Subject: Palm-sized six-rotor camera drone

Hello,

Our toy shops sell plenty of small drones, but parents keep asking for one that films. We want a mini hexacopter with a video camera that a child tilts by hand. It should record to a microSD card that comes out without tools. We plan 100,000 a year and need a factory cost of about 12 US dollars, card included.

It has to stand, propellers on, in a tray 120 x 120 mm and 30 mm deep, and weigh no more than 35 g. Flights should last 0.08 hours, just under five minutes, indoors or on a calm day. Our charging lead takes one 3.7 V lithium-polymer cell with a keyed two-pin plug at 2.0 mm pitch, so the cell must come off the aircraft easily. Please keep the rotors to about 8 W in hover, so that the cell doesn't get too hot to handle.

The camera should tilt through at least 10 degrees, looking a little below the horizon, and stay where it is put. The aircraft flies from our 2.4 GHz handset, out to 20 m. Children must be able to tell nose from tail in the air. A propeller caught in hair must stop by itself, and a broken one must be replaceable by hand.

It will be dropped and poked. Allow for 15 N upwards on any one foot in a hard landing, and 10 N from a finger on the camera. We'll sell clip-on propeller guards later. Each needs a round seat, 7.5 mm across and 3 mm high, on the rotor's axis below its propeller.

The maker is a toy factory with its own plastics moulding, circuit-board line and hand assembly. Its toolroom builds moulds that simply open and shut, without side slides, and it can't reliably fill shell walls thinner than 0.7 mm.

Regards,
Product buying, toys

The designer's answer:

**What 35 g and five minutes ask of each rotor**

I set a mass budget of 26 g. The bought parts alone take about 18 g of it: 9.6 g of motors, 6.8 g of cell and small items. The factory's 0.7 mm walls will probably push the shells over their share, so I size the rotors for 30 g, or 5 g each in hover.

The hard loads are on the ground: 15 N under one foot and 10 N on the camera. Lift is only about 0.07 N per rotor at full throttle.

**Six rotors in a 120 mm tray**

Three arms with rotors stacked in pairs would save arms. But two 14 mm motors back to back, each with 4.5 mm of shaft, stand 37 mm high, and the tray is 30 mm deep. So the rotors lie in one plane, on a regular hexagon.

Neighbouring axes are then as far apart as the ring's radius. With 4 mm between discs, the tray would allow a radius of 41 mm and propellers of 37 mm. Those would hover on less power, but the longer arms weigh more and give the landing load a longer lever. I choose a 36 mm radius and 32.2 mm propellers, which leaves 3.8 mm between discs. Over the discs the aircraft measures 94.6 x 104.2 mm, and it is 24.6 mm high. Directions alternate round the ring, so the torques cancel.

**Brushed motors, for the price**

Brushless motors last longer, but each needs a three-phase bridge of six transistors, 36 in all. A brushed motor needs one, and the cost target settles it. The motor is a 6 x 14 mm coreless type driving its propeller directly.

I estimate that a rotor lifts 4.9 g, close to its share in hover, with 0.21 mN m at 30,700 rpm, still to be tested. At 0.585 mN m per ampere that is 0.36 A. The motor then needs 0.36 A x 1.7 ohm plus 1.9 V of back-EMF, about 2.5 V, and 0.1 V more for its own friction, so a 3.7 V cell has some in hand. At 37,000 rpm lift grows with speed squared, to 4.9 x (37/30.7)² = 7.1 g per rotor, or 1.4 times a 30 g aircraft. That takes about 0.30 mN m against a rated 0.35.

Taken cautiously, with all of that 0.36 A drawn at the cell's nominal voltage, the six rotors need 6 x 0.36 A x 3.7 V = 8 W in hover. With boards and lamps the cell gives about 2.3 A, and 0.08 hours of that uses 0.18 Ah. A 250 mAh pouch cell leaves a quarter in reserve.

**Cell below, two boards above**

The cell, 27.5 x 20 x 7.5 mm, is the biggest thing inside and sets the body's width. It lies lowest, with the flight board and then the recorder board over it. On one level the two boards would be 54 mm long, and with the camera ahead of them the body would run far under the front and rear propellers. Stacked, they fit under a roof 20.3 mm above the floor.

A closed battery bay needs a door. Instead the cell slides from behind into an open cage with four straps beneath it. It has 0.8 mm of room across and 1.35 mm above for swelling. Two foam strips press it down with an estimated 4 N. The plug is the power switch, which saves a part.

**Two shells that are also arms, pods and feet**

Separate motor pods would add six pieces and six joints. I mould the pods with the upper shell and the feet with the lower one, both in PA6, which bends in a crash where a stiffer plastic would crack. Most walls are about 0.7 mm, with 0.8 mm on the sides of the upper arms and 0.85 mm in the roof, which carries the melt to the arms. The cheeks beside the camera are 1.1 mm thick, because at 1.05 mm their chamfered edges would thin to about 0.65 mm. The skin has no dimples: even 0.12 mm deep, they would leave under 0.6 mm.

The arm screws are 3 mm long, like the recorder board's. At 3.5 mm, some of their pilot holes would end only 0.4 to 0.6 mm under the skin. The recorder board's holes stop 0.3 mm beyond the screws' tips, as 0.1 mm more would leave 0.6 mm of roof over the rear one.

Each arm is two channels closed into a box by a screw, and by a loop on the foot that snaps over a lug on the pod. The front arms are slimmer than the middle ones: 16 mm from the foot's axis, one is about 4.2 mm wide and 5 mm high. With 15 N on its foot, the bending stress there is 240 N mm / 13 mm³ = 18 MPa, a little more with the rounded edges, and still below the 40 MPa or so at which moist PA6 yields. That assumes the halves work as one box, so it needs a drop test.

Without slides, every side opening away from the parting line must come from core and cavity meeting. The card slot, the cage, the windows in the feet and the snap loops are all made so, most of them with 3 degrees of lean where steel meets steel. At the card slot a slide would be blocked by the middle pod anyway.

Each motor is pushed between three ribs that stand 0.1 mm under its diameter. It stops against the lip of the collar and is shut in by the foot. The collar's outside is the 7.5 mm guard seat.

**A camera that stays where it is put**

The barrel is two ABS cups cemented together, turning on 2 mm pins in eyes that are half in each shell. Friction on the pins would act at a radius of only 1 mm and change with wear. Four foam pads rub on the cheeks 2.9 mm above and below the pins instead, for an estimated 3 mN m. Even a 2 g barrel with its weight 5 mm ahead of the pins needs only 0.1 mN m.

The working range is 15 degrees, from 3 to 18 degrees below the horizon. The shells stop the barrel a little beyond each end. If one pin takes the whole 10 N at the outer face of its cheek, 1.25 mm out, it sees 16 MPa, and ABS yields at about 40 MPa.

**Boards, wires and a caught propeller**

The flight board switches the six motors and measures the total current through a shunt. Its firmware is to hold that to 4.5 A, under the plug's 5 A. At full throttle a blocked motor draws 3.7 V / 1.7 ohm = 2.2 A, which shows clearly even in the total. At a quarter of full duty it adds at most 2.2 A / 4 = 0.55 A, which would stay under a threshold of 0.7 A on the total.

So each motor has a shunt of its own too, and the controller has six more analogue inputs to read them. At a quarter of full duty a free rotor turns at about 25,600 rpm with 1.6 V of back-EMF, and draws (3.7 V - 1.6 V) / 1.7 ohm / 4 = 0.31 A, against 0.55 A when blocked. If the winding smooths the pulses fully, it is 0.03 A against 0.14 A. The limit for each motor lies between the two and follows its duty and the cell's voltage; it is to be set on free and blocked motors. The controller is to stop all motors after 0.2 s above it. No running motor gets less than a quarter of full duty, where the six lift 6 x 3.4 = 20 g, or about 25 g on a full cell at 4.2 V. Both are under the 30 g I expect, so the aircraft can still come down.

The camera's sensor compresses its own frames, so a cheap controller can pass them to the card.

Twelve motor leads run inside the arms to lands on the flight board's underside. The aerial is a quarter wave at 2.4 GHz, 31 mm, led round the tail clear of boards and cell. Two blue lamps at the front and two red ones behind are to show which way it points, though the pairs sit only 13 mm apart and look down.

**Built on its roof**

The upper shell lies upside down and everything goes in from one side: motors, recorder board, camera and its flex lead, then the flight board. The leads are soldered while its underside is open. The lower shell snaps on and takes ten screws. Cell, card and propellers come last, and all three are meant to come off by hand. A motor change means opening the shells and soldering.

**Check against the brief**

- Tray 120 x 120 x 30 mm: met, at 94.6 x 104.2 x 24.6 mm.
- Mass up to 35 g: met on the 26 g budget, and still met at the 30 g I expect, but both leave out the cell's case and catch. These may weigh 5 g at most, which is still to be checked. Weigh the first mouldings.
- Flight of 0.08 hours: met on the hover estimate, with 0.18 Ah of 0.25 Ah. With the cell's case, at 35 g, it would take about 0.22 Ah; to be tested.
- Rotors at about 8 W: right at the limit on the same estimate, which leaves out the mass of the cell's case; to be tested. At 35 g the same sum gives 8 x 35/29.4 = 9.5 W, a miss. The propellers must then grow toward the 37 mm that the tray allows, with longer arms, and with slimmer blades so that they turn as fast without more torque. At best that gives 9.5 x 32.2/37 = 8.3 W, to be tested.
- Cell and charging lead: met, with one 3.7 V cell and a keyed plug at 2.0 mm. The cell slides out by hand once unplugged; how easily is to be tested, with its case and catch.
- Tilt of 10 degrees: met, with 15. Holding friction is to be tested.
- microSD card out without tools: met, with a fingernail. It comes out under a propeller, which may have to be turned aside.
- Propellers changed by hand: the pull-off force is to be tested.
- Handset range of 20 m: to be tested.
- Nose and tail: marked by lamp colour; to be tested in the air.
- Caught propeller: the circuit can tell a blocked motor from a free one down to a quarter of full duty, the least that a running motor gets; the firmware is to be written and tested, above all at low throttle, where a blocked motor draws much less.
- 15 N on a foot: about 18 MPa in a front arm; drop test needed.
- 10 N on the camera: 16 MPa in a pin from the push alone. A push against a stop adds to that, so the load at the stops has to be worked out, and pins, stops and split eyes are to be tested.
- Drops: missed for the cell, which a crash can shift against its stop or the plug.
- Guard seats: met, 7.5 mm across and 3 mm high, with 0.08 mm of taper for the mould.
- Moulds without slides: met.
- Walls of 0.7 mm: missed in small spots, at about 0.65 mm round the arm screws' pilot holes. Filling there is to be tested. The bosses must be thickened to 0.7 mm, but 0.1 mm more on their diameter would leave a way 0.75 mm wide beside them, and the two leads as laid take 0.78 mm. The leads' way, and the sockets in which the bosses stand, have to be worked out again.
- 12 dollars: not costed. Parts, card, moulds and hand assembly have to be priced at 100,000 a year before release. Brushed motors, moulds without slides, no battery door and no switch all serve it.

Weak spots that stay open: the shells will probably overrun their mass budget, and full throttle leaves only 1.4 times the weight. At 35 g, with the cell's case, that falls to 1.2 times, one more reason for larger propellers. Only foam friction holds the cell lengthwise, so a crash can shift it against its stop or the plug. That one I can't accept, because a crushed or pierced pouch cell can catch fire. The cell must get a stiff case, held in the cage by a catch that opens by hand; it adds mass, width, height and length, so cage, boards and plug have to make room for it, and the hover power has to be worked out again.

The model that follows doesn't yet have the cell's case and catch, the thicker bosses or the larger propellers that the added mass calls for, and the aircraft can't be released until all are built in and tested.

design.py (build123d, millimetres) builds the pieces and their assembly, and ends with product, the parts list, where each made piece names the folder of its shop programs. Its other words: bodies: what moves as one, the first standing still; joins: how the copies of a body hold; joints: a tree, each at 0 in the pose drawn; holds_by: the pair that keeps a setting, or hand, or load; stops: copies that meet at the end of a range; cables: drawn only; order: each copy with the way it comes from, and how far; show: about six seconds of the product at work; yearly: how many are made in a year; spec: the ratings, loads, sizes and flows of such a product; drives: what moves each axis; tools: tool points with their payload; balances: it walks, flies, swims or balances. Part 1 of 2:

FILE: design.py
"""A palm-sized hexacopter with a hand-tilted camera. x points to the nose, y to its left."""
import functools
import math

from build123d import *


# ---- Rotors: name, bearing from the centre, heading of the pod, sense from above (1: anticlockwise), angle of the blades
ROTOR_CIRCLE = 72
ROTORS = [
    ("front right", -30, 0, 1, -66),
    ("middle right", -90, -108, -1, -13),  # the hands alternate round the ring
    ("rear right", -150, 180, 1, 39),
    ("rear left", 150, 180, -1, -75),
    ("middle left", 90, 108, 1, -47),
    ("front left", 30, 0, -1, 46),
]

# ---- Shells: the upper one has the six pods, the lower one the six feet and the cell's cage
WALL, ROOF_WALL = 0.7, 0.85  # the roof leads the melt to the arms
ARM_WALL = 0.8  # the sides of the upper arms
SHOULDER_FLOOR, SHOULDER_HALF = 0.85, 18  # between the lamps the lower arms have a thicker floor, out to so far
DRAFT = 1
SHUT_OFF = 3  # draft where steel shuts on steel
SEAM = 11  # height at which the shells meet along the body
SEAM_HALF = 13  # beyond this the seam follows the arms
TAIL_SEAM_X, TAIL_SEAM_RISE = -11, 0.3  # from here the seam climbs to the tail
ARM_WIDTH, ARM_END = 4.7, 5.8  # at a pod; the arm runs into its block, to so far from its axis


def arm_end(heading):
    """The two corners of the left arm whose pod has that heading."""
    bearing = next(rotor[1] for rotor in ROTORS if rotor[2] == heading and rotor[1] > 0)
    place = Rot(0, 0, bearing) * Pos(ROTOR_CIRCLE / 2, 0, 0) * Rot(0, 0, heading - bearing)
    return [(*tuple((place * Pos(-ARM_END, y, 0)).position)[:2], 0) for y in (ARM_WIDTH / 2, -ARM_WIDTH / 2)]


# The left arms in plan, from tail to nose: x, y, corner radius
ARM_PLAN = [
    (-12.6, 14, 1), (-18.5, 15.8, 14), *arm_end(180), (-15.5, 20.5, 22), (-4, 16.2, 12),
    (3.4, 15.4, 3.4), (1.5, 24, 10), *arm_end(108), (6.5, 24, 15), (8.5, 15.3, 2),
    (18.5, 20, 16), *arm_end(0), (19.5, 15.45, 14), (10.5, 12.1, 1.2),
]
# Heights of the front and rear arms along x
ARCH_X = [-40, -32, -25, -20, -12, -4, 4, 10, 15, 20, 25, 32, 40]
ARCH_TOP = [8.6, 8.8, 9.4, 10.2, 12.1, 13.9, 14.7, 14.2, 12.8, 11.1, 9.4, 8.4, 8.2]
ARCH_SEAM = [6.3, 6.4, 6.7, 7.4, 8.9, 10.1, 10.7, 10.5, 9.5, 8, 6.7, 6.3, 6.2]
ARCH_BOTTOM = [4.6, 4.7, 4.9, 5.6, 6.9, 8, 8.6, 8.6, 7.8, 6.3, 4.9, 4.5, 4.4]
# The middle arm falls from these heights to those at the pods: y, share of the fall
MIDDLE_ARM_X = (-4, 10)
MIDDLE_FALL = [(0, 0), (6, 0), (12, 0.01), (16, 0.08), (21, 0.35), (26, 0.73), (30, 0.99), (36, 1.1), (45, 1.12)]
ARM_TOP_R, ARM_BOTTOM_R = 1.3, 0.9
GUSSET_LENGTH, GUSSET_WIDTH = 5, 3.3

ROOF = 20.3
# The cabin's outline at two heights: z, front corner, nose, half width, rear corner, rear end
CABIN = [(ROOF, 9.2, 10.6, 10.4, -9.2, -14.5), (13, 18.5, 20.2, 10.85, -14.8, -20.5)]
ROOF_FALL = [(-9.3, 5, ROOF), (-9.3, -5, ROOF), (-14.5, 0, 19.6)]
BROW_FACET = [(9.2, 10.4, ROOF), (11.8, 7.3, 18.9), (12.8, 10.8, 16)]
# The flank under the cabin, in sections: x, height at the cabin, half width and height where it runs into the arms, hollow
FLANK = [(-12.3, 17.1, 14.1, 11.3, 0.15), (-3, 17.6, 15.7, 13.3, 0.45), (7, 17.8, 16.6, 13.8, 0.45), (18.3, 16.4, 15.6, 10.6, -0.5)]
FLANK_TOP = 10.2
FLANK_PLAN = [(-13, 13.8), (-10, 15.2), (0, 15.6), (10.5, 15.7), (16.5, 17.8), (16.5, 15.6), (11.7, 13.1), (18.3, 11.2)]
FLANK_ROOM = [(-13, 12.7), (-10, 14.2), (8, 14.6), (10, 12.8), (17.5, 10.5)]
CHEEK_PLAN = [(9, 12.9), (12.3, 12.9), (18.3, 11.2)]
CHEEK_FACET = [(12.3, 7.4, 18), (18.3, 7.4, 15.3), (12.3, 12.4, 15.7)]
CHEEK_CORNER = [(18.3, 8.2, 15), (17.2, 11.5, 14), (18.3, 10.9, 11)]
CHEEK_BOTTOM = 8.3
NOTCH_X, NOTCH_HALF = 12.1, 7.35
BROW_Z = 17.9  # from the brow's edge the back of the notch leans forward as a shut-off
NOTCH_WALL, PAD_LEAD_IN = 1.1, (13, 17.4, 0.45, 1.1)  # the cheeks are chamfered at the seam for the tilt pads: from x, to x, depth, height
# The tail's outlines: half width at its root, corner x, corner y, end x
TAIL_ROOT = -11.5
TAIL_TOP, TAIL_WAIST, TAIL_BOTTOM = (9.2, -19.4, 6, -22.2), (13.3, -19.8, 9.3, -22.9), (12.7, -19, 8.2, -22.1)
TAIL_FLOOR = 10.1
TAIL_CROWN_R, TAIL_CROWN_X, TAIL_CROWN_Z = 23, -12.6, 19.3
SLOT_X, SLOT_Z, SLOT_WIDTH, SLOT_HEIGHT = -2.2, 18.1, 12.6, 2.2
SILL_Y = -10.35  # a tab of the recorder board is the inner half of the slot's sill
SLOT_INNER_Y, GUIDE_PITCH, GUIDE_WIDTH = -9.55, 3.8, 0.85  # three ramps under the roof lead the card down to its socket
GUIDE_LIFT = 0.15  # they end so far over the socket, for the ridge of the card passes under them when it is pushed

CAGE_HALF_LENGTH, CAGE_HALF_WIDTH, CAGE_BOTTOM = 13.2, 11.25, 0.3
STRAPS = [(-13.2, -9.1), (-4.8, -1.6), (2, 5.2), (9.6, 13.2)]
STRAP, STRAP_HAUNCH = 0.75, 0.55
GATE_X, GATE_D, GATE_Z = 11.4, 1.3, 0.1  # the pip that the sprue leaves under the front strap
COVE_X, COVE = (-10.5, 8.6), 0.9  # the blend of the cage into the arms
CHIN_X, CHIN_HALF, CHIN_BOTTOM, CHIN_TOP, CHIN_R = 17.8, 8.3, 1.4, 2.25, 0.5

# ---- Screws: thread-forming, with a low cross-recessed head
SCREW_D, SCREW_PITCH, HEAD_D, HEAD_HEIGHT = 1.2, 0.4, 2.1, 0.5
ARM_SCREW_LENGTH, BODY_SCREW_LENGTH, BOARD_SCREW_LENGTH = 3, 4, 3
PILOT_D, CLEAR_D, COUNTERBORE_D, BOSS_D, CHEEK_BOSS_D = 0.95, 1.3, 2.25, 2.6, 3.1
ARM_SCREWS = [(19.9, 17.15, 6.65), (4.85, 21.7, 7.6), (-20.2, 17.65, 5.9)]  # left side: x, y, height of the seat
SCREW_WEB, TIP_ROOM = 0.95, 0.3  # under the head of an arm screw, and beyond its tip
CHEEK_SCREW, TAIL_SCREW = (14.8, 10.4, 9.4), (-18, 6.2, 10.6)
TAIL_BOSS_JOINT, PILOT_ENDS = 12.2, (13.9, 16.4)  # the bosses of cheek and tail are cored up to the wall
ARM_BOSS_D, WIRE_WAY = 2.3, 1.5  # between boss and wall is a way 0.8 wide and so high, in which the two leads wedge each other clear of the seam
SOCKET_TAPER, SCREW_BAR = 20, 3.7  # the taper leads each boss into a bar across the lower arm

# ---- Motor, 0614 coreless
MOTOR_D, MOTOR_LENGTH, MOTOR_Z = 6, 14, 4.4
SHAFT_D, SHAFT_OUT = 0.8, 4.5
END_CAP = 0.8
LEAD_D, LEAD_Y = 0.5, 0.26  # the leads leave the side of the end cap

# ---- Pod and foot; their x points away from the arm
POD_D, POD_SEAM, POD_SHOULDER, POD_WALL = 10.1, 6.4, 16.2, 0.75
COLLAR_D, COLLAR_TOP, COLLAR_HOLE = 7.5, 19.2, 3.7
MOTOR_GRIP, RIB_WIDTH, RIB_BOTTOM = 0.1, 0.95, 13.2  # three ribs stand so much under the can, and leave the skirt free to give to the snap
SLIT_WIDTH, GROOVE_WIDTH, GROOVE_DEPTH = 0.9, 0.4, 0.25
BLOCK_X, BLOCK_HALF, BLOCK_TOP, BLOCK_RISE, BLOCK_R = -6.2, 3.3, 10, 0.35, 1.1
DUCT_WIDTH, DUCT_FLOOR, DUCT_TOP = 2.8, 5.9, 8.3  # from the pod into the arm
BLOCK_WALL, POCKET_HALF, POCKET_END = 0.95, 2.35, (-0.2, 4.1)  # the block is cored out, from its back wall to that corner
LUG_WIDTH, LUG_TOP, LUG_OUT = 4.2, 7.3, 0.42
SPIGOT_END = 2.1  # the spigot stops short of the lug
FOOT_D, FOOT_PLATE, FOOT_CHAMFER, WINDOW_WIDTH, WINDOW_R = 6.7, 3.65, 0.8, 3, 1.5
LOOP_D, LOOP_WIDTH, LOOP_WINDOW, LOOP_BOTTOM, LOOP_TOP = 12.2, 7.6, 4.6, 5.5, 8.4
FIT = 0.06  # play at a side of bosses and spigots

# ---- Propeller; its z = 0 is the lower end of the hub
PROP_Z, HUB_D, HUB_BULB_D, HUB_HEIGHT, BLADE_Z = 19.1, 2.9, 3.2, 5.5, 3.2
HUB_BORE, HUB_GRIP, HUB_RIB_D = 0.9, 0.05, 0.3  # three crush ribs stand so much under the shaft
HUB_BORE_DEPTH = MOTOR_Z + MOTOR_LENGTH + SHAFT_OUT - PROP_Z  # the shaft's tip is the stop that keeps the hub off the motor's bush
BLADE = [(0.9, 2.2, 30), (3, 3.2, 28), (6, 4.35, 24), (9, 4.7, 20), (12, 4.25, 17), (14.3, 3.3, 15), (15.5, 2.5, 14), (16.1, 1.5, 14)]  # radius, width in plan, angle
BLADE_THICKNESS, BLADE_EDGE = 0.65, 0.3

# ---- Camera; its origin is the pivot
PIVOT_X, PIVOT_D, PIVOT_END = 15.8, 2, 8.6
EYE_D = 2.15
TILT_PAD, TILT_PAD_AT, TILT_PAD_SUNK = (3, 2.5, 1), (-0.5, 2.9), 0.54  # foam above and below each pin, squeezed a third by the cheeks: 3 mN m of friction
TILT, TILT_UP, TILT_DOWN = 7, 4, 11
BARREL_D, BARREL_FLATS, BARREL_AXIS = 16.4, 14.4, 0.8
BARREL_BACK, BARREL_SEAM, BARREL_FRONT = -3.8, 1.1, 6.6
BARREL_WALL, BARREL_LIP, BARREL_HEEL = 1.05, 1.3, 2.8
LENS_RINGS, RING_STEP, LENS_HOLE = [12.6, 10, 7.4, 4.8], 0.55, 2.5
LENS_D, LENS_FRONT, LENS_LENGTH, SENSOR_SIDE, SENSOR_LENGTH = 5, 3.4, 2, 6.5, 2.2
SENSOR_PLAY, KEY_WIDTH, KEY_END = 0.06, 5.2, 0.1  # two flats beside the sensor's square body keep the horizon level
FLEX_WAYS, FLEX_PITCH, FLEX_Z, FLEX_SLOT = 18, 0.5, 3.2, 1.6

# ---- Boards, all
BOARD = 0.8
FLIGHT_Z, RECORDER_Z = 13, 16.1
FLIGHT_PLAN = [(-20.9, 4.2, 1), (-13.4, 4.2, 0.6), (-13.4, 9.6, 1), (-10.8, 10.9, 2), (10.9, 10.9, 0.8)]
RECORDER_PLAN = [(-12.1, 7, 1), (-9.5, 9.4, 1), (9.9, 9.4, 1)]
PEGS, PEG_D = [(7.5, 6.9), (7.5, -6.9), (-14.4, 0)], 2.5
RECORDER_PEGS, RECORDER_SCREWS = PEGS[:2], [(8, 0), (-10.4, 0)]
RECORDER_HOLE, RECORDER_SCREW_HOLE, FLIGHT_HOLE, PEG_PLAY = 1.8, 1.4, 1.1, 0.15
BOARD_POSTS, POST_D = [(7.5, 6.9), (7.5, -6.9), (-15.1, 2.7), (-15.1, -2.7)], 2.7
PLUG_STOP_Y, PLUG_STOP_D = 2.9, 1.4  # two posts from the roof back the flight board behind the cell's socket
LINK_D, LINK_X, LINK_Y = 0.4, (-12.4, -10.4), (-7.4, -6.1, -4.8)  # x on the flight board and on the recorder; y of supply, ground, trigger
MOTOR_PADS = {"front": [(9.8, 9.8), (9.8, 8.4)], "middle": [(2.6, 9.8), (1.1, 9.8)], "rear": [(-9.3, 9.8), (-10.8, 9.6)]}  # left side: plus, minus
AERIAL_PAD, WIRE_HOLE = (-12.3, 3.3), 0.5
# The aerial, a quarter wave, runs round the rim of the tail behind its screws, beyond the boards' planes and the cell
AERIAL_D, AERIAL_Z, AERIAL_BEND = 0.45, 14.4, 0.6
AERIAL_RUN = [(-15.1, 9), (-19, 7.7), (-20.3, 5.6), (-21.5, 2), (-21.5, -2), (-20.3, -5.6), (-19, -7.7), (-16.9, -8.4)]
CARD_SOCKET, CARD_SOCKET_AT = (13.85, 15.95, 1.7), (-1.8, -0.7)  # Hirose DM3AT
CARD, CARD_Y, CARD_LIFT = (11, 15, 0.75), -10.4, 0.55  # microSD
CARD_MOUTH = (0.8, 0.7)  # depth of the socket's lead-in, and its flare to each side
FLEX_SOCKET, FLEX_SOCKET_X = (3.4, 11, 1), 3.8

# ---- Cell, plug and lamps
CELL, CELL_FRONT = (27.5, 20, 7.5), 10.2  # 752025 with its protection board under tape
CELL_STOP, STOP_TOP = 11.2, 5  # the wall behind the camera; a cell up to 28.8 long still clears the plug
CELL_PLAY, CELL_SWELL = 0.8, 1.35  # room across the cell and over it
MOUTH_FLARE, MOUTH_DEPTH = 0.15, 0.9  # the lead-in of the cage
CELL_PAD, PAD_R, PAD_BAR = (3, 17, 2), 0.5, 0.9  # two foam strips under bars so thick, squeezed a third, press the cell on the straps with 4 N
CELL_LEAD_D = 1
SOCKET, SOCKET_X, PIN_PITCH, PIN_SIDE = (3.65, 6, 3.8), -18.9, 2, 0.5
PLUG = (2.5, 4.8, 4.7)
LED_D, LED_FLANGE, LED_X, LED_Y, LED_Z = 3, 3.8, 6.6, 13.3, 10.55
LED_PITCH, LED_LEAD, LED_PAD_Y, LED_HOLE = 2, 0.4, 9.7, 3.3

CELL_Z = CAGE_BOTTOM + STRAP
CEILING = CELL_Z + CELL[2] + CELL_SWELL
BAY_HALF = (CELL[1] + CELL_PLAY) / 2
FLOOR = CEILING + PAD_BAR
RECORDER_TOP = RECORDER_Z + BOARD
FLEX_WIDTH = (FLEX_WAYS + 1) * FLEX_PITCH
MOTOR_TOP = MOTOR_Z + MOTOR_LENGTH
LUG_CATCH = LUG_TOP + 2 * FIT
SIDES = (1, -1)
STANDING = (Align.CENTER, Align.CENTER, Align.MIN)
HANGING = (Align.CENTER, Align.CENTER, Align.MAX)
PODS = [Rot(0, 0, bearing) * Pos(ROTOR_CIRCLE / 2, 0, 0) * Rot(0, 0, heading - bearing) for _, bearing, heading, *_ in ROTORS]
CAMERA = Pos(PIVOT_X, 0, SEAM) * Rot(0, TILT, 0)
TILT_PADS = [Pos(TILT_PAD_AT[0], side * (BARREL_FLATS / 2 - TILT_PAD_SUNK), up * TILT_PAD_AT[1]) * Rot(-90 * side, 0, 0) for up in SIDES for side in SIDES]
CELL_PADS = [Pos((a[1] + b[0]) / 2, 0, CEILING - CELL_PAD[2]) for a, b in (STRAPS[:2], STRAPS[2:])]
LEDS = [Pos(x, side * LED_Y, LED_Z) * Rot(0, 0, 90 - 90 * side) for x in (LED_X, -LED_X) for side in SIDES]


# ---------------------------------------------------------------- shapes that several pieces use

def lean(height, angle=DRAFT):
    return height * math.tan(math.radians(angle))


def both_sides(points):
    """Points of the left side, followed by their twins on the right, backwards."""
    return [*points, *[(x, -y, *more) for x, y, *more in points[::-1]]]


def outline(left):
    """A symmetric outline from the corners of its left side, each with its radius if it has one."""
    corners = both_sides(left)[::-1]
    with BuildSketch() as plan:
        Polygon(*[corner[:2] for corner in corners], align=None)
        for x, y, *radius in corners:
            if any(radius):
                fillet(plan.vertices().sort_by_distance((x, y, 0))[0], radius[0])
    return plan.sketch


def inset(sketch, by):
    with BuildSketch() as plan:
        add(sketch)
        if by:
            offset(amount=-by, kind=Kind.INTERSECTION)
    return plan.sketch


def prism(sketch, start, end, taper=0):
    """The sketch, drawn from one height to another and narrowing on the way."""
    with BuildPart() as part:
        with BuildSketch(Plane.XY.offset(start)):
            add(sketch)
        extrude(amount=abs(end - start), dir=(0, 0, end - start))
        if taper:
            draft(part.faces().filter_by(Plane.XY, reverse=True), Plane((0, 0, start), z_dir=(0, 0, end - start)), taper)
    return part.part


def block(x0, x1, half, start, end, taper=0, end_taper=None):
    """A block across the middle plane, narrowing from its start to its end."""
    dx, dy = (lean(abs(end - start), angle) for angle in (taper if end_taper is None else end_taper, taper))
    with BuildPart() as part:
        with Locations(Pos((x0 + x1) / 2, 0, (start + end) / 2) * Rot(90 if end > start else -90, 0, 0)):
            Wedge(x1 - x0, abs(end - start), 2 * half, dx, dy, x1 - x0 - dx, 2 * half - dy)
    return part.part


def turned(*profile, axis=Axis.Z):
    """A solid of revolution from corners (radius, place along the axis, and a corner radius if it has one)."""
    corners = [(a, r, *more) if axis == Axis.X else (r, a, *more) for r, a, *more in profile]
    with BuildPart() as part:
        with BuildSketch(Plane.XZ) as section:
            Polygon(*[corner[:2] for corner in corners], align=None)
            for u, v, *radius in corners:
                if radius:
                    fillet(section.vertices().sort_by_distance((u, v, 0))[0], radius[0])
        revolve(axis=axis)
    return part.part


def post(d, tip, root, taper=DRAFT):
    """A round post or core pin of that diameter at its tip."""
    return turned((0, tip), (d / 2, tip), (d / 2 + lean(abs(root - tip), taper), root), (0, root))


def facet(corners, side=1, inward=0):
    a, b, c = (Vector(x, y * side, z) for x, y, z in corners)
    normal = (b - a).cross(c - a).normalized()
    normal *= math.copysign(1, normal.Z)
    return Plane(a - normal * inward, z_dir=normal)


# ---------------------------------------------------------------- the body's skin

@functools.cache
def arch_solid(heights):
    at_pods = heights[ARCH_X.index(25)]
    stations = [*[(-y, fall) for y, fall in MIDDLE_FALL[:0:-1]], *MIDDLE_FALL]
    grid = [[(x, y, z - (z - at_pods) * fall * (MIDDLE_ARM_X[0] <= x <= MIDDLE_ARM_X[1])) for x, z in zip(ARCH_X, heights)] for y, fall in stations]
    with BuildPart() as part:
        extrude(Face.make_surface_from_array_of_points(grid, tol=0.01), amount=30, dir=(0, 0, -1))
    return part.part


def under(heights, lift=0):
    """All that lies under one of the arched surfaces of the arms."""
    return Pos(0, 0, lift) * arch_solid(tuple(heights))


def seam_height(x):
    return SEAM + max(TAIL_SEAM_X - x, 0) * TAIL_SEAM_RISE


def under_body_seam(lift=0):
    with BuildPart() as part:
        with BuildSketch(Plane.XZ):
            Polygon((-39, -15), (39, -15), *[(x, seam_height(x) + lift) for x in (39, TAIL_SEAM_X, -24)], (-39, seam_height(-24) + lift), align=None)
        extrude(amount=SEAM_HALF + 1, both=True)
        add(block(-41, 41, SEAM_HALF + lean(SEAM, SHUT_OFF), 0, ROOF, SHUT_OFF), mode=Mode.INTERSECT)
    return part.part


@functools.cache
def arms(side):
    """All six arms, solid, with the draft and the rounded edges of the upper (1) or the lower (-1) shell."""
    start, end, heights, radius = (5, 17, ARCH_TOP, ARM_TOP_R) if side > 0 else (12, 3, ARCH_BOTTOM, ARM_BOTTOM_R)
    ends = [(place * Pos(-ARM_END, 0, 0)).position for place in PODS]
    with BuildPart() as part:
        add(prism(outline(ARM_PLAN), start, end, DRAFT / 2))
        add(under(heights), mode=Mode.INTERSECT if side > 0 else Mode.SUBTRACT)
        skin = part.faces().filter_by(GeomType.BSPLINE).sort_by(SortBy.AREA)[-1]
        fillet([edge for edge in skin.edges() if all(math.dist(tuple(edge.center())[:2], tuple(p)[:2]) > 1 for p in ends)], radius)
    return part.part


def arm_room(side, wall, skin):
    """The channel inside the arms of the upper (1) or the lower (-1) shell."""
    with BuildPart() as part:
        add(prism(inset(outline(ARM_PLAN), wall), *((4, 17) if side > 0 else (12.5, 3)), DRAFT / 2))
        add(under(ARCH_TOP if side > 0 else ARCH_BOTTOM, -side * skin), mode=Mode.INTERSECT if side > 0 else Mode.SUBTRACT)
    return part.part


def cabin(wall=0):
    """The flat roof with its sloping brow and rounded back; with a wall, the room in it."""
    with BuildPart() as part:
        for z, front, nose, half, rear, end in CABIN:
            front, nose, half, rear, end = front - 1.7 * wall, nose - 1.7 * wall, half - wall, rear + 1.3 * wall, end + 1.3 * wall
            with BuildSketch(Plane.XY.offset(z)):
                with BuildLine():
                    ThreePointArc((front, -half), (nose, 0), (front, half))
                    Line((front, half), (rear, half))
                    ThreePointArc((rear, half), (end, 0), (rear, -half))
                    Line((rear, -half), (front, -half))
                make_face()
        loft(ruled=True)
        add(block(-16, NOTCH_X + 3, 12, 12, ROOF - ROOF_WALL * wall / WALL), mode=Mode.INTERSECT)
        split(bisect_by=facet(ROOF_FALL, inward=wall), keep=Keep.BOTTOM)
        for side in SIDES:
            split(bisect_by=facet(BROW_FACET, side, wall), keep=Keep.BOTTOM)
    return part.part


def flanks(wall=0):
    """The slopes from the cabin down to the arms, and the cheeks beside the camera; with a wall, the room in them."""
    plan = inset(outline(FLANK_ROOM), wall - WALL) if wall else outline(FLANK_PLAN)
    with BuildPart() as part:
        for x, high, half, low, hollow in FLANK:
            top, foot = Vector(FLANK_TOP - 0.65 * wall, high - 0.85 * wall), Vector(half - 0.65 * wall, low - 0.85 * wall)
            with BuildSketch(Plane.YZ.offset(x + (wall if x < FLANK[1][0] else 0))):
                with BuildLine():
                    for side in SIDES:
                        Spline(*[(side * p.X, p.Y) for p in (top, (top + foot) / 2 - Vector(0, hollow), foot)])
                    Line(top, (-top.X, top.Y))
                    Polyline(foot, (foot.X, SEAM - 3), (-foot.X, SEAM - 3), (-foot.X, foot.Y))
                make_face()
        loft()
        add(prism(plan, SEAM - 0.5 - wall, ROOF, DRAFT), mode=Mode.INTERSECT)
        for side in SIDES:
            split(bisect_by=facet(CHEEK_FACET, side, wall), keep=Keep.BOTTOM)
            split(bisect_by=facet(CHEEK_CORNER, side, wall), keep=Keep.BOTTOM)
    return part.part


def tail(side, wall=0):
    """The upper (1) or lower (-1) half of the tail, reaching a little past the seam; with a wall, the room in it."""
    root = TAIL_ROOT + 2 * wall
    waist = lambda x: seam_height(x) - side * (0.05 + wall)
    far = (TAIL_TOP, lambda x: ROOF) if side > 0 else (TAIL_BOTTOM, lambda x: TAIL_FLOOR + wall)
    with BuildPart() as part:
        sections = []
        for (half, x, y, end), z in ((TAIL_WAIST, waist), far):
            half, x, y, end = half - 1.2 * wall + 2 * wall * (side > 0) * 0.4, x + 0.8 * wall, y - 0.9 * wall, end + 1.1 * wall
            front = z(TAIL_ROOT) + (z(TAIL_ROOT) - z(x)) * (root - TAIL_ROOT) / (TAIL_ROOT - x)
            with BuildLine(mode=Mode.PRIVATE) as rim:
                ThreePointArc((x, y, z(x)), (end, 0, z(end)), (x, -y, z(x)))
                Polyline((x, -y, z(x)), (root, -half, front), (root, half, front), (x, y, z(x)))
            sections.append(Face(rim.wire()))
        loft(sections, ruled=True)
        if side > 0:
            with Locations((TAIL_CROWN_X, 0, TAIL_CROWN_Z - TAIL_CROWN_R)):
                Sphere(TAIL_CROWN_R - wall, rotation=(90, 0, 0), mode=Mode.INTERSECT)
    return part.part


def notch(start, end, wall=0):
    """The camera's place between the cheeks, opening from its start to its end."""
    return block(NOTCH_X + lean(BROW_Z - start, SHUT_OFF), 26, NOTCH_HALF + wall, start, end, -DRAFT / 2, -SHUT_OFF)


def at_arm_screws():
    """A place at each arm's screw, with y across the arm toward the way of the wires, and the height of the screw's seat."""
    turns = {1: (8, 108, 0), -1: (172, 72, 180)}
    return [(Pos(x, side * y, 0) * Rot(0, 0, turn), seat) for side in SIDES for (x, y, seat), turn in zip(ARM_SCREWS, turns[side])]


def outward_from_screws():
    """The same places, with x along the arm toward its pod."""
    return [Pos(x, side * y, 0) * Rot(0, 0, side * heading) for side in SIDES for (x, y, _), heading in zip(ARM_SCREWS, (8, 108, 180))]


def pivot_eye():
    return Pos(PIVOT_X, 0, SEAM) * Rot(90, 0, 0) * turned((0, -PIVOT_END - 0.2), (EYE_D / 2, -PIVOT_END - 0.2), (EYE_D / 2, PIVOT_END + 0.2), (0, PIVOT_END + 0.2))


def pad_lead_in(way):
    """The chamfer of the cheeks above (1) or below (-1) the seam."""
    start, end, depth, height = PAD_LEAD_IN
    with BuildPart() as part:
        with BuildSketch(Plane.YZ.offset(start)):
            left = [(NOTCH_HALF + depth, SEAM - 0.1 * way), (NOTCH_HALF - depth, SEAM + 2 * height * way)]
            Polygon(*left, *[(-y, z) for y, z in left[::-1]], align=None)
        extrude(amount=end - start, dir=(1, 0, 0))
        add(block(start, end, NOTCH_HALF + 1, SEAM - 0.1 * way, SEAM + 2 * height * way, 0, SHUT_OFF), mode=Mode.INTERSECT)
    return part.part


def pilot_hole(mouth, bottom):
    return turned((0, mouth - 1), (PILOT_D / 2, mouth - 1), (PILOT_D / 2, bottom - 0.15), (PILOT_D / 2 - 0.15, bottom), (0, bottom))


def arm_pilots():
    return [place * pilot_hole(seat, seat + ARM_SCREW_LENGTH + TIP_ROOM) for place, seat in at_arm_screws()]


def screw_hole(seat, top):
    return turned((0, seat - 1.5), (COUNTERBORE_D / 2, seat - 1.5), (COUNTERBORE_D / 2, seat), (CLEAR_D / 2, seat), (CLEAR_D / 2, top), (0, top))


# ---------------------------------------------------------------- a pod of the upper shell and a foot of the lower one

def pod_plan():
    """The round of the pod, drawn out to a block toward the arm."""
    radius, corner = POD_D / 2, Vector(BLOCK_X, BLOCK_HALF)
    touch = math.atan2(corner.Y, corner.X) - math.acos(radius / corner.length)
    x, y = radius * math.cos(touch), radius * math.sin(touch)
    with BuildSketch() as plan:
        with BuildLine():
            ThreePointArc((x, -y), (radius, 0), (x, y))
            Polyline((x, y), (BLOCK_X, BLOCK_HALF), (BLOCK_X, -BLOCK_HALF), (x, -y))
        make_face()
        fillet(plan.vertices().group_by(Axis.X)[0], BLOCK_R)
    return plan.sketch


def duct(start, end):
    """The leads' way through the back of the block."""
    return block(BLOCK_X - 0.9, BLOCK_X + BLOCK_WALL + 0.4, DUCT_WIDTH / 2, start, end, DRAFT)


def block_pocket(start, end):
    return prism(outline([(BLOCK_X + BLOCK_WALL, POCKET_HALF), POCKET_END]), start, end, DRAFT)


@functools.cache
def pod_room():
    """All that the core forms in a pod: the room round the motor with its ribs, the seat, the slits and the duct."""
    inner, seat, ceiling = POD_D / 2 - POD_WALL, MOTOR_D / 2, POD_SHOULDER - POD_WALL - GROOVE_DEPTH
    with BuildPart() as part:
        add(turned((0, POD_SEAM - 1), (inner + lean(1), POD_SEAM - 1), (inner - lean(ceiling - POD_SEAM), ceiling), (0, ceiling)))
        add(turned((0, ceiling - 0.1), (seat + 0.3, ceiling - 0.1), (seat + 0.05, ceiling + 0.4), (seat, MOTOR_TOP), (0, MOTOR_TOP)) & block(-5, 5, 5, ceiling, ROOF))
        with BuildPart(mode=Mode.PRIVATE) as rib:
            crest = seat - MOTOR_GRIP / 2
            with BuildSketch(Plane.XZ):
                Polygon((crest, MOTOR_TOP), (crest + lean(MOTOR_TOP - RIB_BOTTOM, DRAFT / 2), RIB_BOTTOM + 0.5), (seat + 0.5, RIB_BOTTOM), (inner + 0.2, RIB_BOTTOM), (inner + 0.2, MOTOR_TOP), align=None)
            extrude(amount=1, both=True)
            add(block(0, POD_D, RIB_WIDTH / 2, MOTOR_TOP, RIB_BOTTOM, DRAFT / 2), mode=Mode.INTERSECT)
        with PolarLocations(0, 3, 60):
            add(rib.part, mode=Mode.SUBTRACT)
        with PolarLocations(0, 3):
            add(block(0, COLLAR_D / 2 + 0.15, SLIT_WIDTH / 2 + 0.04, ceiling - 0.5, MOTOR_TOP, DRAFT))
        add(block_pocket(POD_SEAM - 1, BLOCK_TOP - POD_WALL))
        add(duct(POD_SEAM - 0.9, DUCT_TOP))
    return part.part


@functools.cache
def pod():
    radius, collar = POD_D / 2, COLLAR_D / 2
    shoulder = radius - lean(POD_SHOULDER - POD_SEAM)
    groove = POD_SHOULDER - GROOVE_DEPTH
    with BuildPart() as sleeve:
        add(prism(pod_plan(), POD_SEAM, POD_SHOULDER - 1, DRAFT))
        with BuildPart(mode=Mode.PRIVATE) as over_block:
            add(block(-7, 0, 6, BLOCK_TOP - 1, POD_SHOULDER))
            split(bisect_by=Plane((BLOCK_X, 0, BLOCK_TOP), z_dir=(-BLOCK_RISE, 0, 1)), keep=Keep.TOP)
            add(turned((0, POD_SEAM), (radius, POD_SEAM), (shoulder, POD_SHOULDER), (0, POD_SHOULDER)), mode=Mode.SUBTRACT)
        add(over_block.part, mode=Mode.SUBTRACT)
        add(turned((COLLAR_HOLE / 2, POD_SHOULDER - 1), (shoulder + lean(1), POD_SHOULDER - 1), (shoulder, POD_SHOULDER, 0.35), (collar + GROOVE_WIDTH, POD_SHOULDER),
                   (collar + GROOVE_WIDTH - 0.1, groove), (collar, groove), (collar - 0.04, COLLAR_TOP, 0.4), (COLLAR_HOLE / 2, COLLAR_TOP)))
        with BuildPart() as lug:
            add(turned((radius - 0.3, POD_SEAM), (radius, POD_SEAM), (radius + LUG_OUT, LUG_TOP - 0.25), (radius + LUG_OUT, LUG_TOP), (radius - 0.3, LUG_TOP)))
            add(block(0, 7, LUG_WIDTH / 2, POD_SEAM, LUG_TOP), mode=Mode.INTERSECT)
        add(pod_room(), mode=Mode.SUBTRACT)
    return sleeve.part


@functools.cache
def foot_room():
    """All that the core forms in a foot: the cup for the motor's end, the hollow of the dome and the way of the leads."""
    bore, hollow = MOTOR_D / 2 + 0.5, FOOT_D / 2 - WALL
    with BuildPart() as part:
        add(turned((0, 0.8), (hollow - lean(MOTOR_Z - 0.8, SHUT_OFF), 0.8, 1.6), (hollow, MOTOR_Z), (bore, MOTOR_Z), (bore + 0.05, POD_SEAM + 2), (0, POD_SEAM + 2)))
        add(block_pocket(POD_SEAM + 2, MOTOR_Z))
        add(post(POD_D - 2 * WALL - 0.1, MOTOR_Z + 0.4, POD_SEAM + 2) & block(SPIGOT_END + 0.1, POD_D, POD_D, POD_SEAM + 2, MOTOR_Z, DRAFT))
        add(duct(POD_SEAM + 1.9, DUCT_FLOOR))
    return part.part


@functools.cache
def foot():
    """Its spigot centres it in the pod, and its loop snaps over the pod's lug and keeps the end of the arm shut."""
    radius, spigot, dome = POD_D / 2, POD_D / 2 - POD_WALL - FIT, FOOT_D / 2
    with BuildPart() as cap:
        add(prism(pod_plan(), POD_SEAM, FOOT_PLATE, DRAFT))
        chamfer(cap.edges().group_by(Axis.Z)[0], FOOT_CHAMFER)
        add(turned((0, 0), (1.2, 0), (dome - 0.08, 0.35, 1.6), (dome, FOOT_PLATE + 0.1), (0, FOOT_PLATE + 0.1)))
        add(turned((0, POD_SEAM), (spigot, POD_SEAM), (spigot, POD_SEAM + 0.6), (spigot - 0.3, POD_SEAM + 1), (0, POD_SEAM + 1)) & block(POCKET_END[0] + 0.1, SPIGOT_END, radius, POD_SEAM, SEAM))
        with BuildPart() as loop:
            add(turned((radius - 0.3, LOOP_BOTTOM), (LOOP_D / 2 - 0.35, LOOP_BOTTOM), (LOOP_D / 2, POD_SEAM), (LOOP_D / 2 - 0.03, LOOP_TOP, 0.25),
                       (radius + 0.3, LOOP_TOP), (radius + FIT, LOOP_TOP - 0.4), (radius + FIT, POD_SEAM), (radius - 0.3, POD_SEAM)))
            add(block(0, 7, LOOP_WIDTH / 2, LOOP_BOTTOM, LOOP_TOP), mode=Mode.INTERSECT)
            add(block(0, 7, LOOP_WINDOW / 2, LOOP_BOTTOM, LUG_CATCH), mode=Mode.SUBTRACT)
        add(foot_room(), mode=Mode.SUBTRACT)
        with BuildPart(mode=Mode.PRIVATE) as window:
            with BuildSketch(Plane.XY.offset(-1)):
                with Locations((WINDOW_R + 2, 0)):
                    RectangleRounded(4, WINDOW_WIDTH, 0.6)
                Circle(dome + 0.1, mode=Mode.INTERSECT)
            extrude(amount=MOTOR_Z + 1)
        with PolarLocations(0, 3, 60):
            add(window.part, mode=Mode.SUBTRACT)
    return cap.part


# ---------------------------------------------------------------- shells

@functools.cache
def upper_room(wall=WALL):
    """The room under the roof, in the cheeks and in the tail."""
    with BuildPart() as part:
        add([cabin(wall), flanks(wall), tail(1, wall)])
        add(notch(SEAM - 3, ROOF, wall + NOTCH_WALL - WALL), mode=Mode.SUBTRACT)
    return part.part


def peg(root):
    """It hangs from the roof, with a shoulder for each board."""
    shoulder, neck, pin = root / 2, (RECORDER_HOLE - PEG_PLAY) / 2, (FLIGHT_HOLE - PEG_PLAY) / 2
    high, low, tip = RECORDER_TOP, FLIGHT_Z + BOARD, FLIGHT_Z - 0.6
    return turned((0, tip), (pin - 0.2, tip), (pin, tip + 0.4), (pin, low), (neck - 0.05, low), (neck, RECORDER_Z), (neck, high), (shoulder, high), (shoulder + 0.06, ROOF), (0, ROOF))


def card_slot():
    """The core rises through the cabin's wall and shuts on the cavity, for the middle pod stands in the way of a slide."""
    return Pos(SLOT_X, SLOT_INNER_Y - 0.5, 0) * block(-SLOT_WIDTH / 2, SLOT_WIDTH / 2, 0.5, SLOT_Z + SLOT_HEIGHT / 2, FLIGHT_Z + 1, -SHUT_OFF, -DRAFT)


def card_sill():
    """The flank is cut down to the foot of the slot."""
    return Pos(SLOT_X, SILL_Y - 1, 0) * block(-SLOT_WIDTH / 2, SLOT_WIDTH / 2, 1, SLOT_Z - SLOT_HEIGHT / 2, SLOT_Z)


def card_guides():
    """Ramps from the top of the slot down to the lip of the socket, which shut the gap over it."""
    end, lip, top = CARD_SOCKET_AT[1] - CARD_SOCKET[1] / 2 - 0.1, RECORDER_TOP + CARD_SOCKET[2] + GUIDE_LIFT, SLOT_Z + SLOT_HEIGHT / 2
    with BuildPart() as ribs:
        with BuildSketch(*[Plane.YZ.offset(SLOT_X + k * GUIDE_PITCH) for k in (-1, 0, 1)]):
            Polygon((SLOT_INNER_Y - 0.5, ROOF - WALL / 2), (SLOT_INNER_Y - 0.5, top + 0.1), (SLOT_INNER_Y - 0.1, top + 0.1), (end - 0.1, lip), (end, lip), (end, ROOF - WALL / 2), align=None)
        extrude(amount=GUIDE_WIDTH / 2, both=True)
    return ribs.part


def gusset():
    """The wedge by which an arm's top rises to its pod."""
    with BuildPart() as part:
        for x, half, top in ((-ARM_END - 0.1, GUSSET_WIDTH / 2, BLOCK_TOP - 0.05), (BLOCK_X - GUSSET_LENGTH, GUSSET_WIDTH / 3, BLOCK_TOP + 0.1)):
            with BuildSketch(Plane.YZ.offset(x)):
                Polygon((-half - 0.4, top - 1.6), (half + 0.4, top - 1.6), (half - 0.2, top), (0.2 - half, top), align=None)
        loft()
    return part.part


@functools.cache
def make_upper_shell():
    with BuildPart() as channels:
        add(arm_room(1, ARM_WALL, WALL))
        for place, _ in at_arm_screws():
            with BuildPart(mode=Mode.PRIVATE) as boss:
                with BuildSketch(Plane.XY.offset(5)):
                    with Locations((0, -1.25)):
                        SlotCenterToCenter(2.5, ARM_BOSS_D, rotation=90)
                extrude(amount=11)
            add(place * boss.part, mode=Mode.SUBTRACT)
            add(place * block(-ARM_BOSS_D / 2 - 0.1, ARM_BOSS_D / 2 + 0.1, 3, 5, 16) - under(ARCH_SEAM, WIRE_WAY), mode=Mode.SUBTRACT)
    with BuildPart() as shell:
        add([arms(1), cabin(), flanks(), tail(1), *[place * gusset() for place in PODS]])
        add(channels.part, mode=Mode.SUBTRACT)
        add(upper_room(), mode=Mode.SUBTRACT)
        add(notch(SEAM - 1, ROOF + 1), mode=Mode.SUBTRACT)
        with BuildPart() as cheek_bosses:
            with Locations(*both_sides([CHEEK_SCREW[:2]])):
                add(post(CHEEK_BOSS_D, SEAM - 1, ROOF))
                add(block(-0.9, 0.9, 2.6, ROOF, SEAM - 1, DRAFT / 2))
            add(upper_room(WALL / 2), mode=Mode.INTERSECT)
        add(under(ARCH_SEAM), mode=Mode.SUBTRACT)
        add(under_body_seam(), mode=Mode.SUBTRACT)
        with BuildPart() as pegs_and_bosses:
            for place in PEGS:
                with Locations(place):
                    add(peg(PEG_D if place in RECORDER_PEGS else RECORDER_HOLE))
            with Locations(*RECORDER_SCREWS):
                add(post(BOSS_D, RECORDER_TOP, ROOF))
            with Locations(*both_sides([(SOCKET_X, PLUG_STOP_Y)])):
                add(post(PLUG_STOP_D, FLIGHT_Z + BOARD, ROOF))
            for x, y, _ in both_sides([TAIL_SCREW]):
                with Locations((x, y)):
                    add(post(BOSS_D, TAIL_BOSS_JOINT, ROOF))
                with Locations((x, y + math.copysign(2, y))):  # a rib to the wall, under which the aerial lies
                    add(block(-0.4, 0.4, 1.6, ROOF, AERIAL_Z + AERIAL_D, DRAFT / 2))
            add(upper_room(WALL / 2) + block(TAIL_SCREW[0] - 2, TAIL_SCREW[0] + 2, TAIL_SCREW[1] + 1.8, SEAM, FLIGHT_Z + 1.2), mode=Mode.INTERSECT)
        add([place * post(ARM_BOSS_D - 0.05, seat + SCREW_WEB, seat + SCREW_WEB + 1.2) for place, seat in at_arm_screws()])
        add([place * duct(POD_SEAM - 0.9, DUCT_TOP) for place in PODS], mode=Mode.SUBTRACT)
        add([*[place * pod() for place in PODS], card_guides()])
        add([pivot_eye(), pad_lead_in(1), card_slot(), card_sill()], mode=Mode.SUBTRACT)
        add(arm_pilots(), mode=Mode.SUBTRACT)
        add([Pos(x, y, 0) * pilot_hole(RECORDER_TOP, RECORDER_Z + BOARD_SCREW_LENGTH + TIP_ROOM) for x, y in RECORDER_SCREWS], mode=Mode.SUBTRACT)
        for (x, y, _), bottom in zip((CHEEK_SCREW, TAIL_SCREW), PILOT_ENDS):
            add([Pos(x, side * y, 0) * pilot_hole(SEAM, bottom) for side in SIDES], mode=Mode.SUBTRACT)
    return shell.part


def cage_end():
    """The open end of the cage, where core and cavity shut on each other."""
    return Plane((-CAGE_HALF_LENGTH, 0, CAGE_BOTTOM), z_dir=(1, 0, lean(1, SHUT_OFF)))  # it leans as a shut-off


def strap_cores():
    """The core forms the inside of each strap and the flared mouth of the cage, reaching down through the floor; of that it leaves two bars, for the pads."""
    rear = STRAPS[0][0] + MOUTH_DEPTH - 0.2
    with BuildPart() as mouth:
        for share in (1.75, -0.25):
            flare = share * MOUTH_FLARE
            left = [(BAY_HALF + flare, CELL_Z - 0.8 * flare), (BAY_HALF + flare + lean(SEAM, DRAFT / 2), SEAM + 1.9)]
            with BuildSketch(Plane.YZ.offset(STRAPS[0][0] + (1 - share) * MOUTH_DEPTH)):
                Polygon(*left, *[(-y, z) for y, z in left[::-1]], align=None)
        loft()
        split(bisect_by=cage_end(), keep=Keep.TOP)
    spans = [(rear, STRAPS[0][1]), *STRAPS[1:-1], (STRAPS[-1][0], CELL_FRONT)]
    with BuildPart() as front:  # it runs on beside the cell's stop, and hollows the corners of the cage
        add(block(CELL_FRONT - 0.2, CAGE_HALF_LENGTH - (CAGE_HALF_WIDTH - BAY_HALF), BAY_HALF, CELL_Z, SEAM + 2, -DRAFT / 2))
        add(block(CELL_STOP + lean(SEAM, DRAFT / 2), CHIN_X, CHIN_HALF, SEAM + 2, 0, -DRAFT / 2), mode=Mode.SUBTRACT)
    in_cheeks = block(STRAPS[-1][0] + 0.3, NOTCH_X + 0.2, CHEEK_PLAN[0][1] - ARM_WALL - 0.1, CHEEK_BOTTOM + ARM_WALL + 0.05, SEAM + 2, -DRAFT)
    over_middle = block(STRAPS[1][0] + 0.3, STRAPS[2][1] - 0.3, CAGE_HALF_WIDTH + 0.5, CEILING, SEAM + 2, -DRAFT / 2)
    return [mouth.part, over_middle, in_cheeks, *[block(x0, x1, BAY_HALF, CELL_Z, SEAM + 2, -DRAFT / 2, -SHUT_OFF) for x0, x1 in spans], front.part]


def cage_windows():
    """The cavity forms the underside of the floor, reaching up between the straps, and the notches in the side walls."""
    narrowing, gaps = lean(CEILING - CELL_Z, SHUT_OFF), [(a[1], b[0]) for a, b in zip(STRAPS, STRAPS[1:])]
    windows = [block(x0 + narrowing, x1 - narrowing, BAY_HALF - lean(CEILING - CELL_Z, DRAFT / 2), CEILING, -1, -DRAFT / 2, -SHUT_OFF) for x0, x1 in gaps]
    haunch = math.degrees(math.atan(STRAP_HAUNCH / STRAP))
    return [*windows, *[block(x0 + STRAP_HAUNCH, x1 - STRAP_HAUNCH, CAGE_HALF_WIDTH + 1, CELL_Z, CAGE_BOTTOM - 0.1, 0, -haunch) for x0, x1 in gaps]]


def cove():
    """The blend between the left side of the cage and the underside of the arms."""
    with BuildPart() as part:
        for x in (COVE_X[0], *[x for x in ARCH_X if COVE_X[0] < x < COVE_X[1]], COVE_X[1]):
            k = next(k for k, station in enumerate(ARCH_X) if station > x)
            z = ARCH_BOTTOM[k - 1] + (ARCH_BOTTOM[k] - ARCH_BOTTOM[k - 1]) * (x - ARCH_X[k - 1]) / (ARCH_X[k] - ARCH_X[k - 1])
            y = CAGE_HALF_WIDTH + lean(z, DRAFT / 2)
            low, high = (y - 0.2, z - 1.5 * COVE), (y + 1.5 * COVE, z + 0.2)
            with BuildSketch(Plane.YZ.offset(x)):
                with BuildLine():
                    ThreePointArc(low, (y + 0.3 * COVE, z - 0.3 * COVE), high)
                    Polyline(high, (low[0], high[1]), low)
                make_face()
        loft()
    return part.part


def chin_room():
    with BuildPart() as part:
        with BuildSketch(Plane.YZ.offset(NOTCH_X - 0.3)):
            left = [(NOTCH_HALF - 0.15, CHIN_TOP), (NOTCH_HALF - 0.04, 6), (NOTCH_HALF + 0.02, SEAM + 2)]
            Polygon(*left, *[(-y, z) for y, z in left[::-1]], align=None)
        extrude(amount=12)
        split(bisect_by=Plane((NOTCH_X, 0, CHIN_TOP), z_dir=(1, 0, lean(1))), keep=Keep.TOP)
    return part.part


def socket_opening():
    return block(SOCKET_X - SOCKET[0] / 2 - 0.15, SOCKET_X + SOCKET[0] / 2 + 0.15, SOCKET[1] / 2 + 0.15, TAIL_FLOOR - 1, FLIGHT_Z, -DRAFT)


def lower_room():
    """The room over the cage's floor and in the tail."""
    with BuildPart() as part:
        add(block(TAIL_ROOT, NOTCH_X - 0.3, CAGE_HALF_WIDTH + 0.6, FLOOR, SEAM + 2, -DRAFT))
        add(block(CELL_FRONT, NOTCH_X + 0.3, NOTCH_HALF + 0.05, STOP_TOP, SEAM + 2, -DRAFT))
        add(tail(-1, WALL))
    return part.part


def boss_sockets():
    """The upper arms' bosses stand in these, which locates one shell on the other."""
    return [place * post(ARM_BOSS_D - 0.05 + 2 * FIT, seat + SCREW_WEB, seat + SCREW_WEB + 1.5, SOCKET_TAPER) for place, seat in at_arm_screws()]


def lower_channels():
    """The lower arms are hollow but for a bar at each screw."""
    with BuildPart() as part:
        add(arm_room(-1, WALL, WALL))
        add([place * block(-SCREW_BAR / 2, SCREW_BAR / 2, 4, 3, 13) for place in outward_from_screws()], mode=Mode.SUBTRACT)
        add(block(-CAGE_HALF_LENGTH - 1, CAGE_HALF_LENGTH, CAGE_HALF_WIDTH + 0.25, 2, FLOOR), mode=Mode.SUBTRACT)
        add(block(-LED_X, CELL_FRONT, SHOULDER_HALF, 2, SEAM, DRAFT) & under(ARCH_BOTTOM, SHOULDER_FLOOR), mode=Mode.SUBTRACT)
    return part.part

@functools.cache
def make_lower_shell():
    with BuildPart() as shell:
        add(arms(-1))
        add(under(ARCH_SEAM) + under_body_seam(), mode=Mode.INTERSECT)
        with BuildPart() as body:
            add(block(-CAGE_HALF_LENGTH - 1, CAGE_HALF_LENGTH, CAGE_HALF_WIDTH, CAGE_BOTTOM, TAIL_FLOOR + 0.5, -DRAFT / 2, -DRAFT))
            split(bisect_by=cage_end(), keep=Keep.TOP)
            fillet(body.edges().filter_by(Axis.X).group_by(Axis.Z)[0], 0.4)
            with BuildPart() as chin:
                add(block(NOTCH_X - 1, CHIN_X, CHIN_HALF, CHIN_BOTTOM, CHEEK_BOTTOM + 0.5, -2 * DRAFT))
                fillet([edge for edge in chin.edges() if abs(edge.center().Y) > CHIN_HALF / 2 and edge.center().X > NOTCH_X and edge.center().Z < CHEEK_BOTTOM], CHIN_R)
            add(prism(outline(CHEEK_PLAN), SEAM, CHEEK_BOTTOM, 2 * DRAFT))
            add(tail(-1))
            add(under_body_seam(), mode=Mode.INTERSECT)
        add([cove(), mirror(cove(), Plane.XZ, mode=Mode.PRIVATE)])
        add(lower_channels(), mode=Mode.SUBTRACT)
        add([lower_room(), chin_room(), socket_opening(), *strap_cores(), *cage_windows()], mode=Mode.SUBTRACT)
        for x, y in BOARD_POSTS:
            with Locations((x, y)):
                add(post(POST_D if (x, y) in PEGS else POST_D - 1, FLIGHT_Z, (FLOOR if x > TAIL_ROOT else TAIL_FLOOR + WALL) - 0.3))
                if (x, y) in PEGS:
                    add(post(FLIGHT_HOLE, FLIGHT_Z - 2, FLIGHT_Z + 1), mode=Mode.SUBTRACT)
        with Locations(*both_sides([TAIL_SCREW[:2]])):
            add(post(BOSS_D + 0.6, TAIL_BOSS_JOINT, TAIL_FLOOR + 0.6))
        add([place * block(BLOCK_X - FIT, 0, BLOCK_HALF, POD_SEAM, SEAM) for place in PODS], mode=Mode.SUBTRACT)
        add([place * duct(POD_SEAM + 1.9, DUCT_FLOOR) for place in PODS], mode=Mode.SUBTRACT)
        add([place * foot() for place in PODS])
        add([pivot_eye(), pad_lead_in(-1), *boss_sockets()], mode=Mode.SUBTRACT)
        add([place * screw_hole(seat, SEAM) for place, seat in at_arm_screws()], mode=Mode.SUBTRACT)
        for x, y, seat in both_sides([CHEEK_SCREW, TAIL_SCREW]):
            add(Pos(x, y, 0) * screw_hole(seat, FLIGHT_Z), mode=Mode.SUBTRACT)
        add([led * post(LED_HOLE, -4, 0) for led in LEDS], mode=Mode.SUBTRACT)
        add([led * post(LED_FLANGE + 0.3, -0.1, 2) for led in LEDS], mode=Mode.SUBTRACT)
        with Locations((GATE_X, 0)):
            add(post(GATE_D, GATE_Z, CAGE_BOTTOM + 0.1, 20))
    return shell.part


# ---------------------------------------------------------------- propeller

def blade_line(angle, y):
    """Height of a blade's flat underside at y, on a propeller that turns anticlockwise."""
    return BLADE_Z - BLADE_THICKNESS / 2 + lean(y, angle)


def propeller(sense):
    with BuildPart() as blade:
        for radius, width, angle in BLADE:
            at = lambda share, up: (sense * share * width, blade_line(angle, share * width) + up)
            with BuildSketch(Plane.YZ.offset(radius)):
                with BuildLine():
                    Polyline(at(0.5, BLADE_EDGE), at(0.5, 0), at(-0.5, 0), at(-0.5, BLADE_EDGE))
                    Spline(at(-0.5, BLADE_EDGE), at(0.05, BLADE_THICKNESS), at(0.5, BLADE_EDGE))
                make_face()
        loft()
    stem, bulb = HUB_D / 2, HUB_BULB_D / 2
    with BuildPart() as prop:
        add(turned((HUB_BORE / 2 + 0.25, 0), (stem, 0), (stem + 0.04, BLADE_Z - 1.9), (bulb, BLADE_Z - 1.1), (bulb, HUB_HEIGHT, bulb - 0.3), (0, HUB_HEIGHT),
                   (0, HUB_BORE_DEPTH), (HUB_BORE / 2, HUB_BORE_DEPTH), (HUB_BORE / 2, 0.35)))
        with PolarLocations((SHAFT_D - HUB_GRIP + HUB_RIB_D) / 2, 3):
            add(turned((0, 0.35), (HUB_RIB_D / 2, 0.8), (HUB_RIB_D / 2, HUB_BORE_DEPTH), (0, HUB_BORE_DEPTH)))
        with PolarLocations(0, 2):
            add(blade.part)
    return prop.part


def make_propeller_ccw():
    return propeller(1)


def make_propeller_cw():
    with BuildPart() as prop:
        add(mirror(make_propeller_ccw(), Plane.XZ, mode=Mode.PRIVATE))
    return prop.part


# ---------------------------------------------------------------- camera

def barrel_bar(wall, start, end, taper=0):
    """A length of the barrel's section along x, less a wall."""
    with BuildSketch() as section:
        Circle(BARREL_D / 2 - wall)
        Rectangle(BARREL_D, BARREL_FLATS - 2 * wall, mode=Mode.INTERSECT)
    return Pos(0, 0, BARREL_AXIS) * Rot(0, 90, 0) * prism(section.sketch, start, end, taper)


def on_lens_axis(*profile):
    return Pos(0, 0, BARREL_AXIS) * turned(*profile, axis=Axis.X)


def heel(inward=0):
    """The rear cup is cut back here, to swing clear of the cage."""
    return facet([(BARREL_BACK, 1, 1.5), (BARREL_BACK, -1, 1.5), (BARREL_BACK + BARREL_HEEL, 0, BARREL_AXIS - BARREL_D / 2)], inward=-inward)


def make_barrel_front():
    rings = [corner for k, d in enumerate(LENS_RINGS) for corner in ((d / 2, BARREL_FRONT - k * RING_STEP), (d / 2 - 0.25, BARREL_FRONT - (k + 1) * RING_STEP))]
    seat_end = LENS_FRONT - LENS_LENGTH
    with BuildPart() as cup:
        add(barrel_bar(0, BARREL_SEAM, BARREL_FRONT, DRAFT / 2))
        chamfer(cup.edges().group_by(Axis.X)[-1], 0.3)
        with BuildPart(mode=Mode.SUBTRACT) as room:
            add(barrel_bar(BARREL_WALL, BARREL_SEAM, BARREL_FRONT - BARREL_WALL, DRAFT / 2))
            add(on_lens_axis((0, seat_end), (LENS_D / 2 + 0.95, seat_end), (LENS_D / 2 + 1, LENS_FRONT + 0.3), (LENS_RINGS[0] / 2, BARREL_FRONT - 1.5), (LENS_RINGS[0] / 2 + 0.2, BARREL_FRONT), (0, BARREL_FRONT)), mode=Mode.SUBTRACT)
        with BuildPart() as keys:
            flat = (SENSOR_SIDE + SENSOR_PLAY) / 2
            add(Pos(0, 0, BARREL_AXIS) * Rot(0, 90, 0) * block(-KEY_WIDTH / 2 - 0.05, KEY_WIDTH / 2 + 0.05, flat + 1.05, BARREL_FRONT - 2, KEY_END, DRAFT / 2))
            with BuildSketch(Plane.XY.offset(BARREL_AXIS)):
                Polygon(*both_sides([(KEY_END, flat + 0.3), (KEY_END + 0.3, flat), (seat_end, flat)]), align=None)
            extrude(amount=KEY_WIDTH, both=True, mode=Mode.SUBTRACT)
        add(on_lens_axis((0, BARREL_FRONT), *rings, (LENS_HOLE / 2, rings[-1][1]), (LENS_HOLE / 2, LENS_FRONT), (LENS_D / 2 + FIT, LENS_FRONT),
                         (LENS_D / 2 + FIT, seat_end + 0.3), (LENS_D / 2 + 0.25, seat_end), (0, seat_end)), mode=Mode.SUBTRACT)
    return cup.part


def barrel_rear_room():
    """It leaves the flats thicker: they back the pins, and run on as the two lips that enter the front cup."""
    mouth, back, half = BARREL_SEAM + BARREL_LIP, BARREL_BACK + BARREL_WALL, BARREL_FLATS / 2 - 2 * BARREL_WALL
    with BuildPart() as room:
        add(barrel_bar(BARREL_WALL, mouth, back, DRAFT / 2))
        add(Rot(0, 90, 0) * block(-BARREL_D, BARREL_D, half, mouth, back, DRAFT), mode=Mode.INTERSECT)
        split(bisect_by=heel(BARREL_WALL), keep=Keep.TOP)
    return room.part


def make_barrel_rear():
    with BuildPart() as cup:
        add(barrel_bar(0, BARREL_SEAM, 0))
        add(barrel_bar(0, 0, BARREL_BACK, DRAFT / 2))
        split(bisect_by=heel(), keep=Keep.TOP)
        add(barrel_bar(BARREL_WALL + FIT, BARREL_SEAM, BARREL_SEAM + BARREL_LIP, DRAFT / 2))
        chamfer(cup.edges().group_by(Axis.X)[-1], 0.2)
        with Locations(Rot(90, 0, 0)):
            add(turned((0, -PIVOT_END), (PIVOT_D / 2 - 0.3, -PIVOT_END), (PIVOT_D / 2, 0.3 - PIVOT_END), (PIVOT_D / 2, PIVOT_END - 0.3), (PIVOT_D / 2 - 0.3, PIVOT_END), (0, PIVOT_END)))
        add(barrel_rear_room(), mode=Mode.SUBTRACT)
        add([pad * block(BARREL_BACK, BARREL_SEAM - TILT_PAD_AT[0], TILT_PAD[1] / 2 + 0.15, 0, TILT_PAD[2]) for pad in TILT_PADS], mode=Mode.SUBTRACT)
        with BuildSketch(Plane.YZ.offset(BARREL_BACK)):
            with Locations((0, FLEX_Z)):
                RectangleRounded(FLEX_WIDTH + 0.7, FLEX_SLOT, 0.4)
        extrude(amount=BARREL_WALL + 0.5, mode=Mode.SUBTRACT)
    return cup.part


def make_camera_module():
    back = LENS_FRONT - LENS_LENGTH
    with BuildPart() as module:
        add(on_lens_axis((0, back), (LENS_D / 2, back), (LENS_D / 2, LENS_FRONT), (LENS_HOLE / 2 - 0.05, LENS_FRONT), (LENS_HOLE / 2 - 0.05, LENS_FRONT + 0.5), (0.7, LENS_FRONT + 0.5), (0.5, LENS_FRONT + 0.8), (0, LENS_FRONT + 0.9)))
        with Locations((back - 0.05 - SENSOR_LENGTH / 2, 0, BARREL_AXIS)):
            Box(SENSOR_LENGTH, SENSOR_SIDE, SENSOR_SIDE)
        add(on_lens_axis((0, back - 0.1), (LENS_D / 2, back - 0.1), (LENS_D / 2, back), (0, back)))
    return module.part
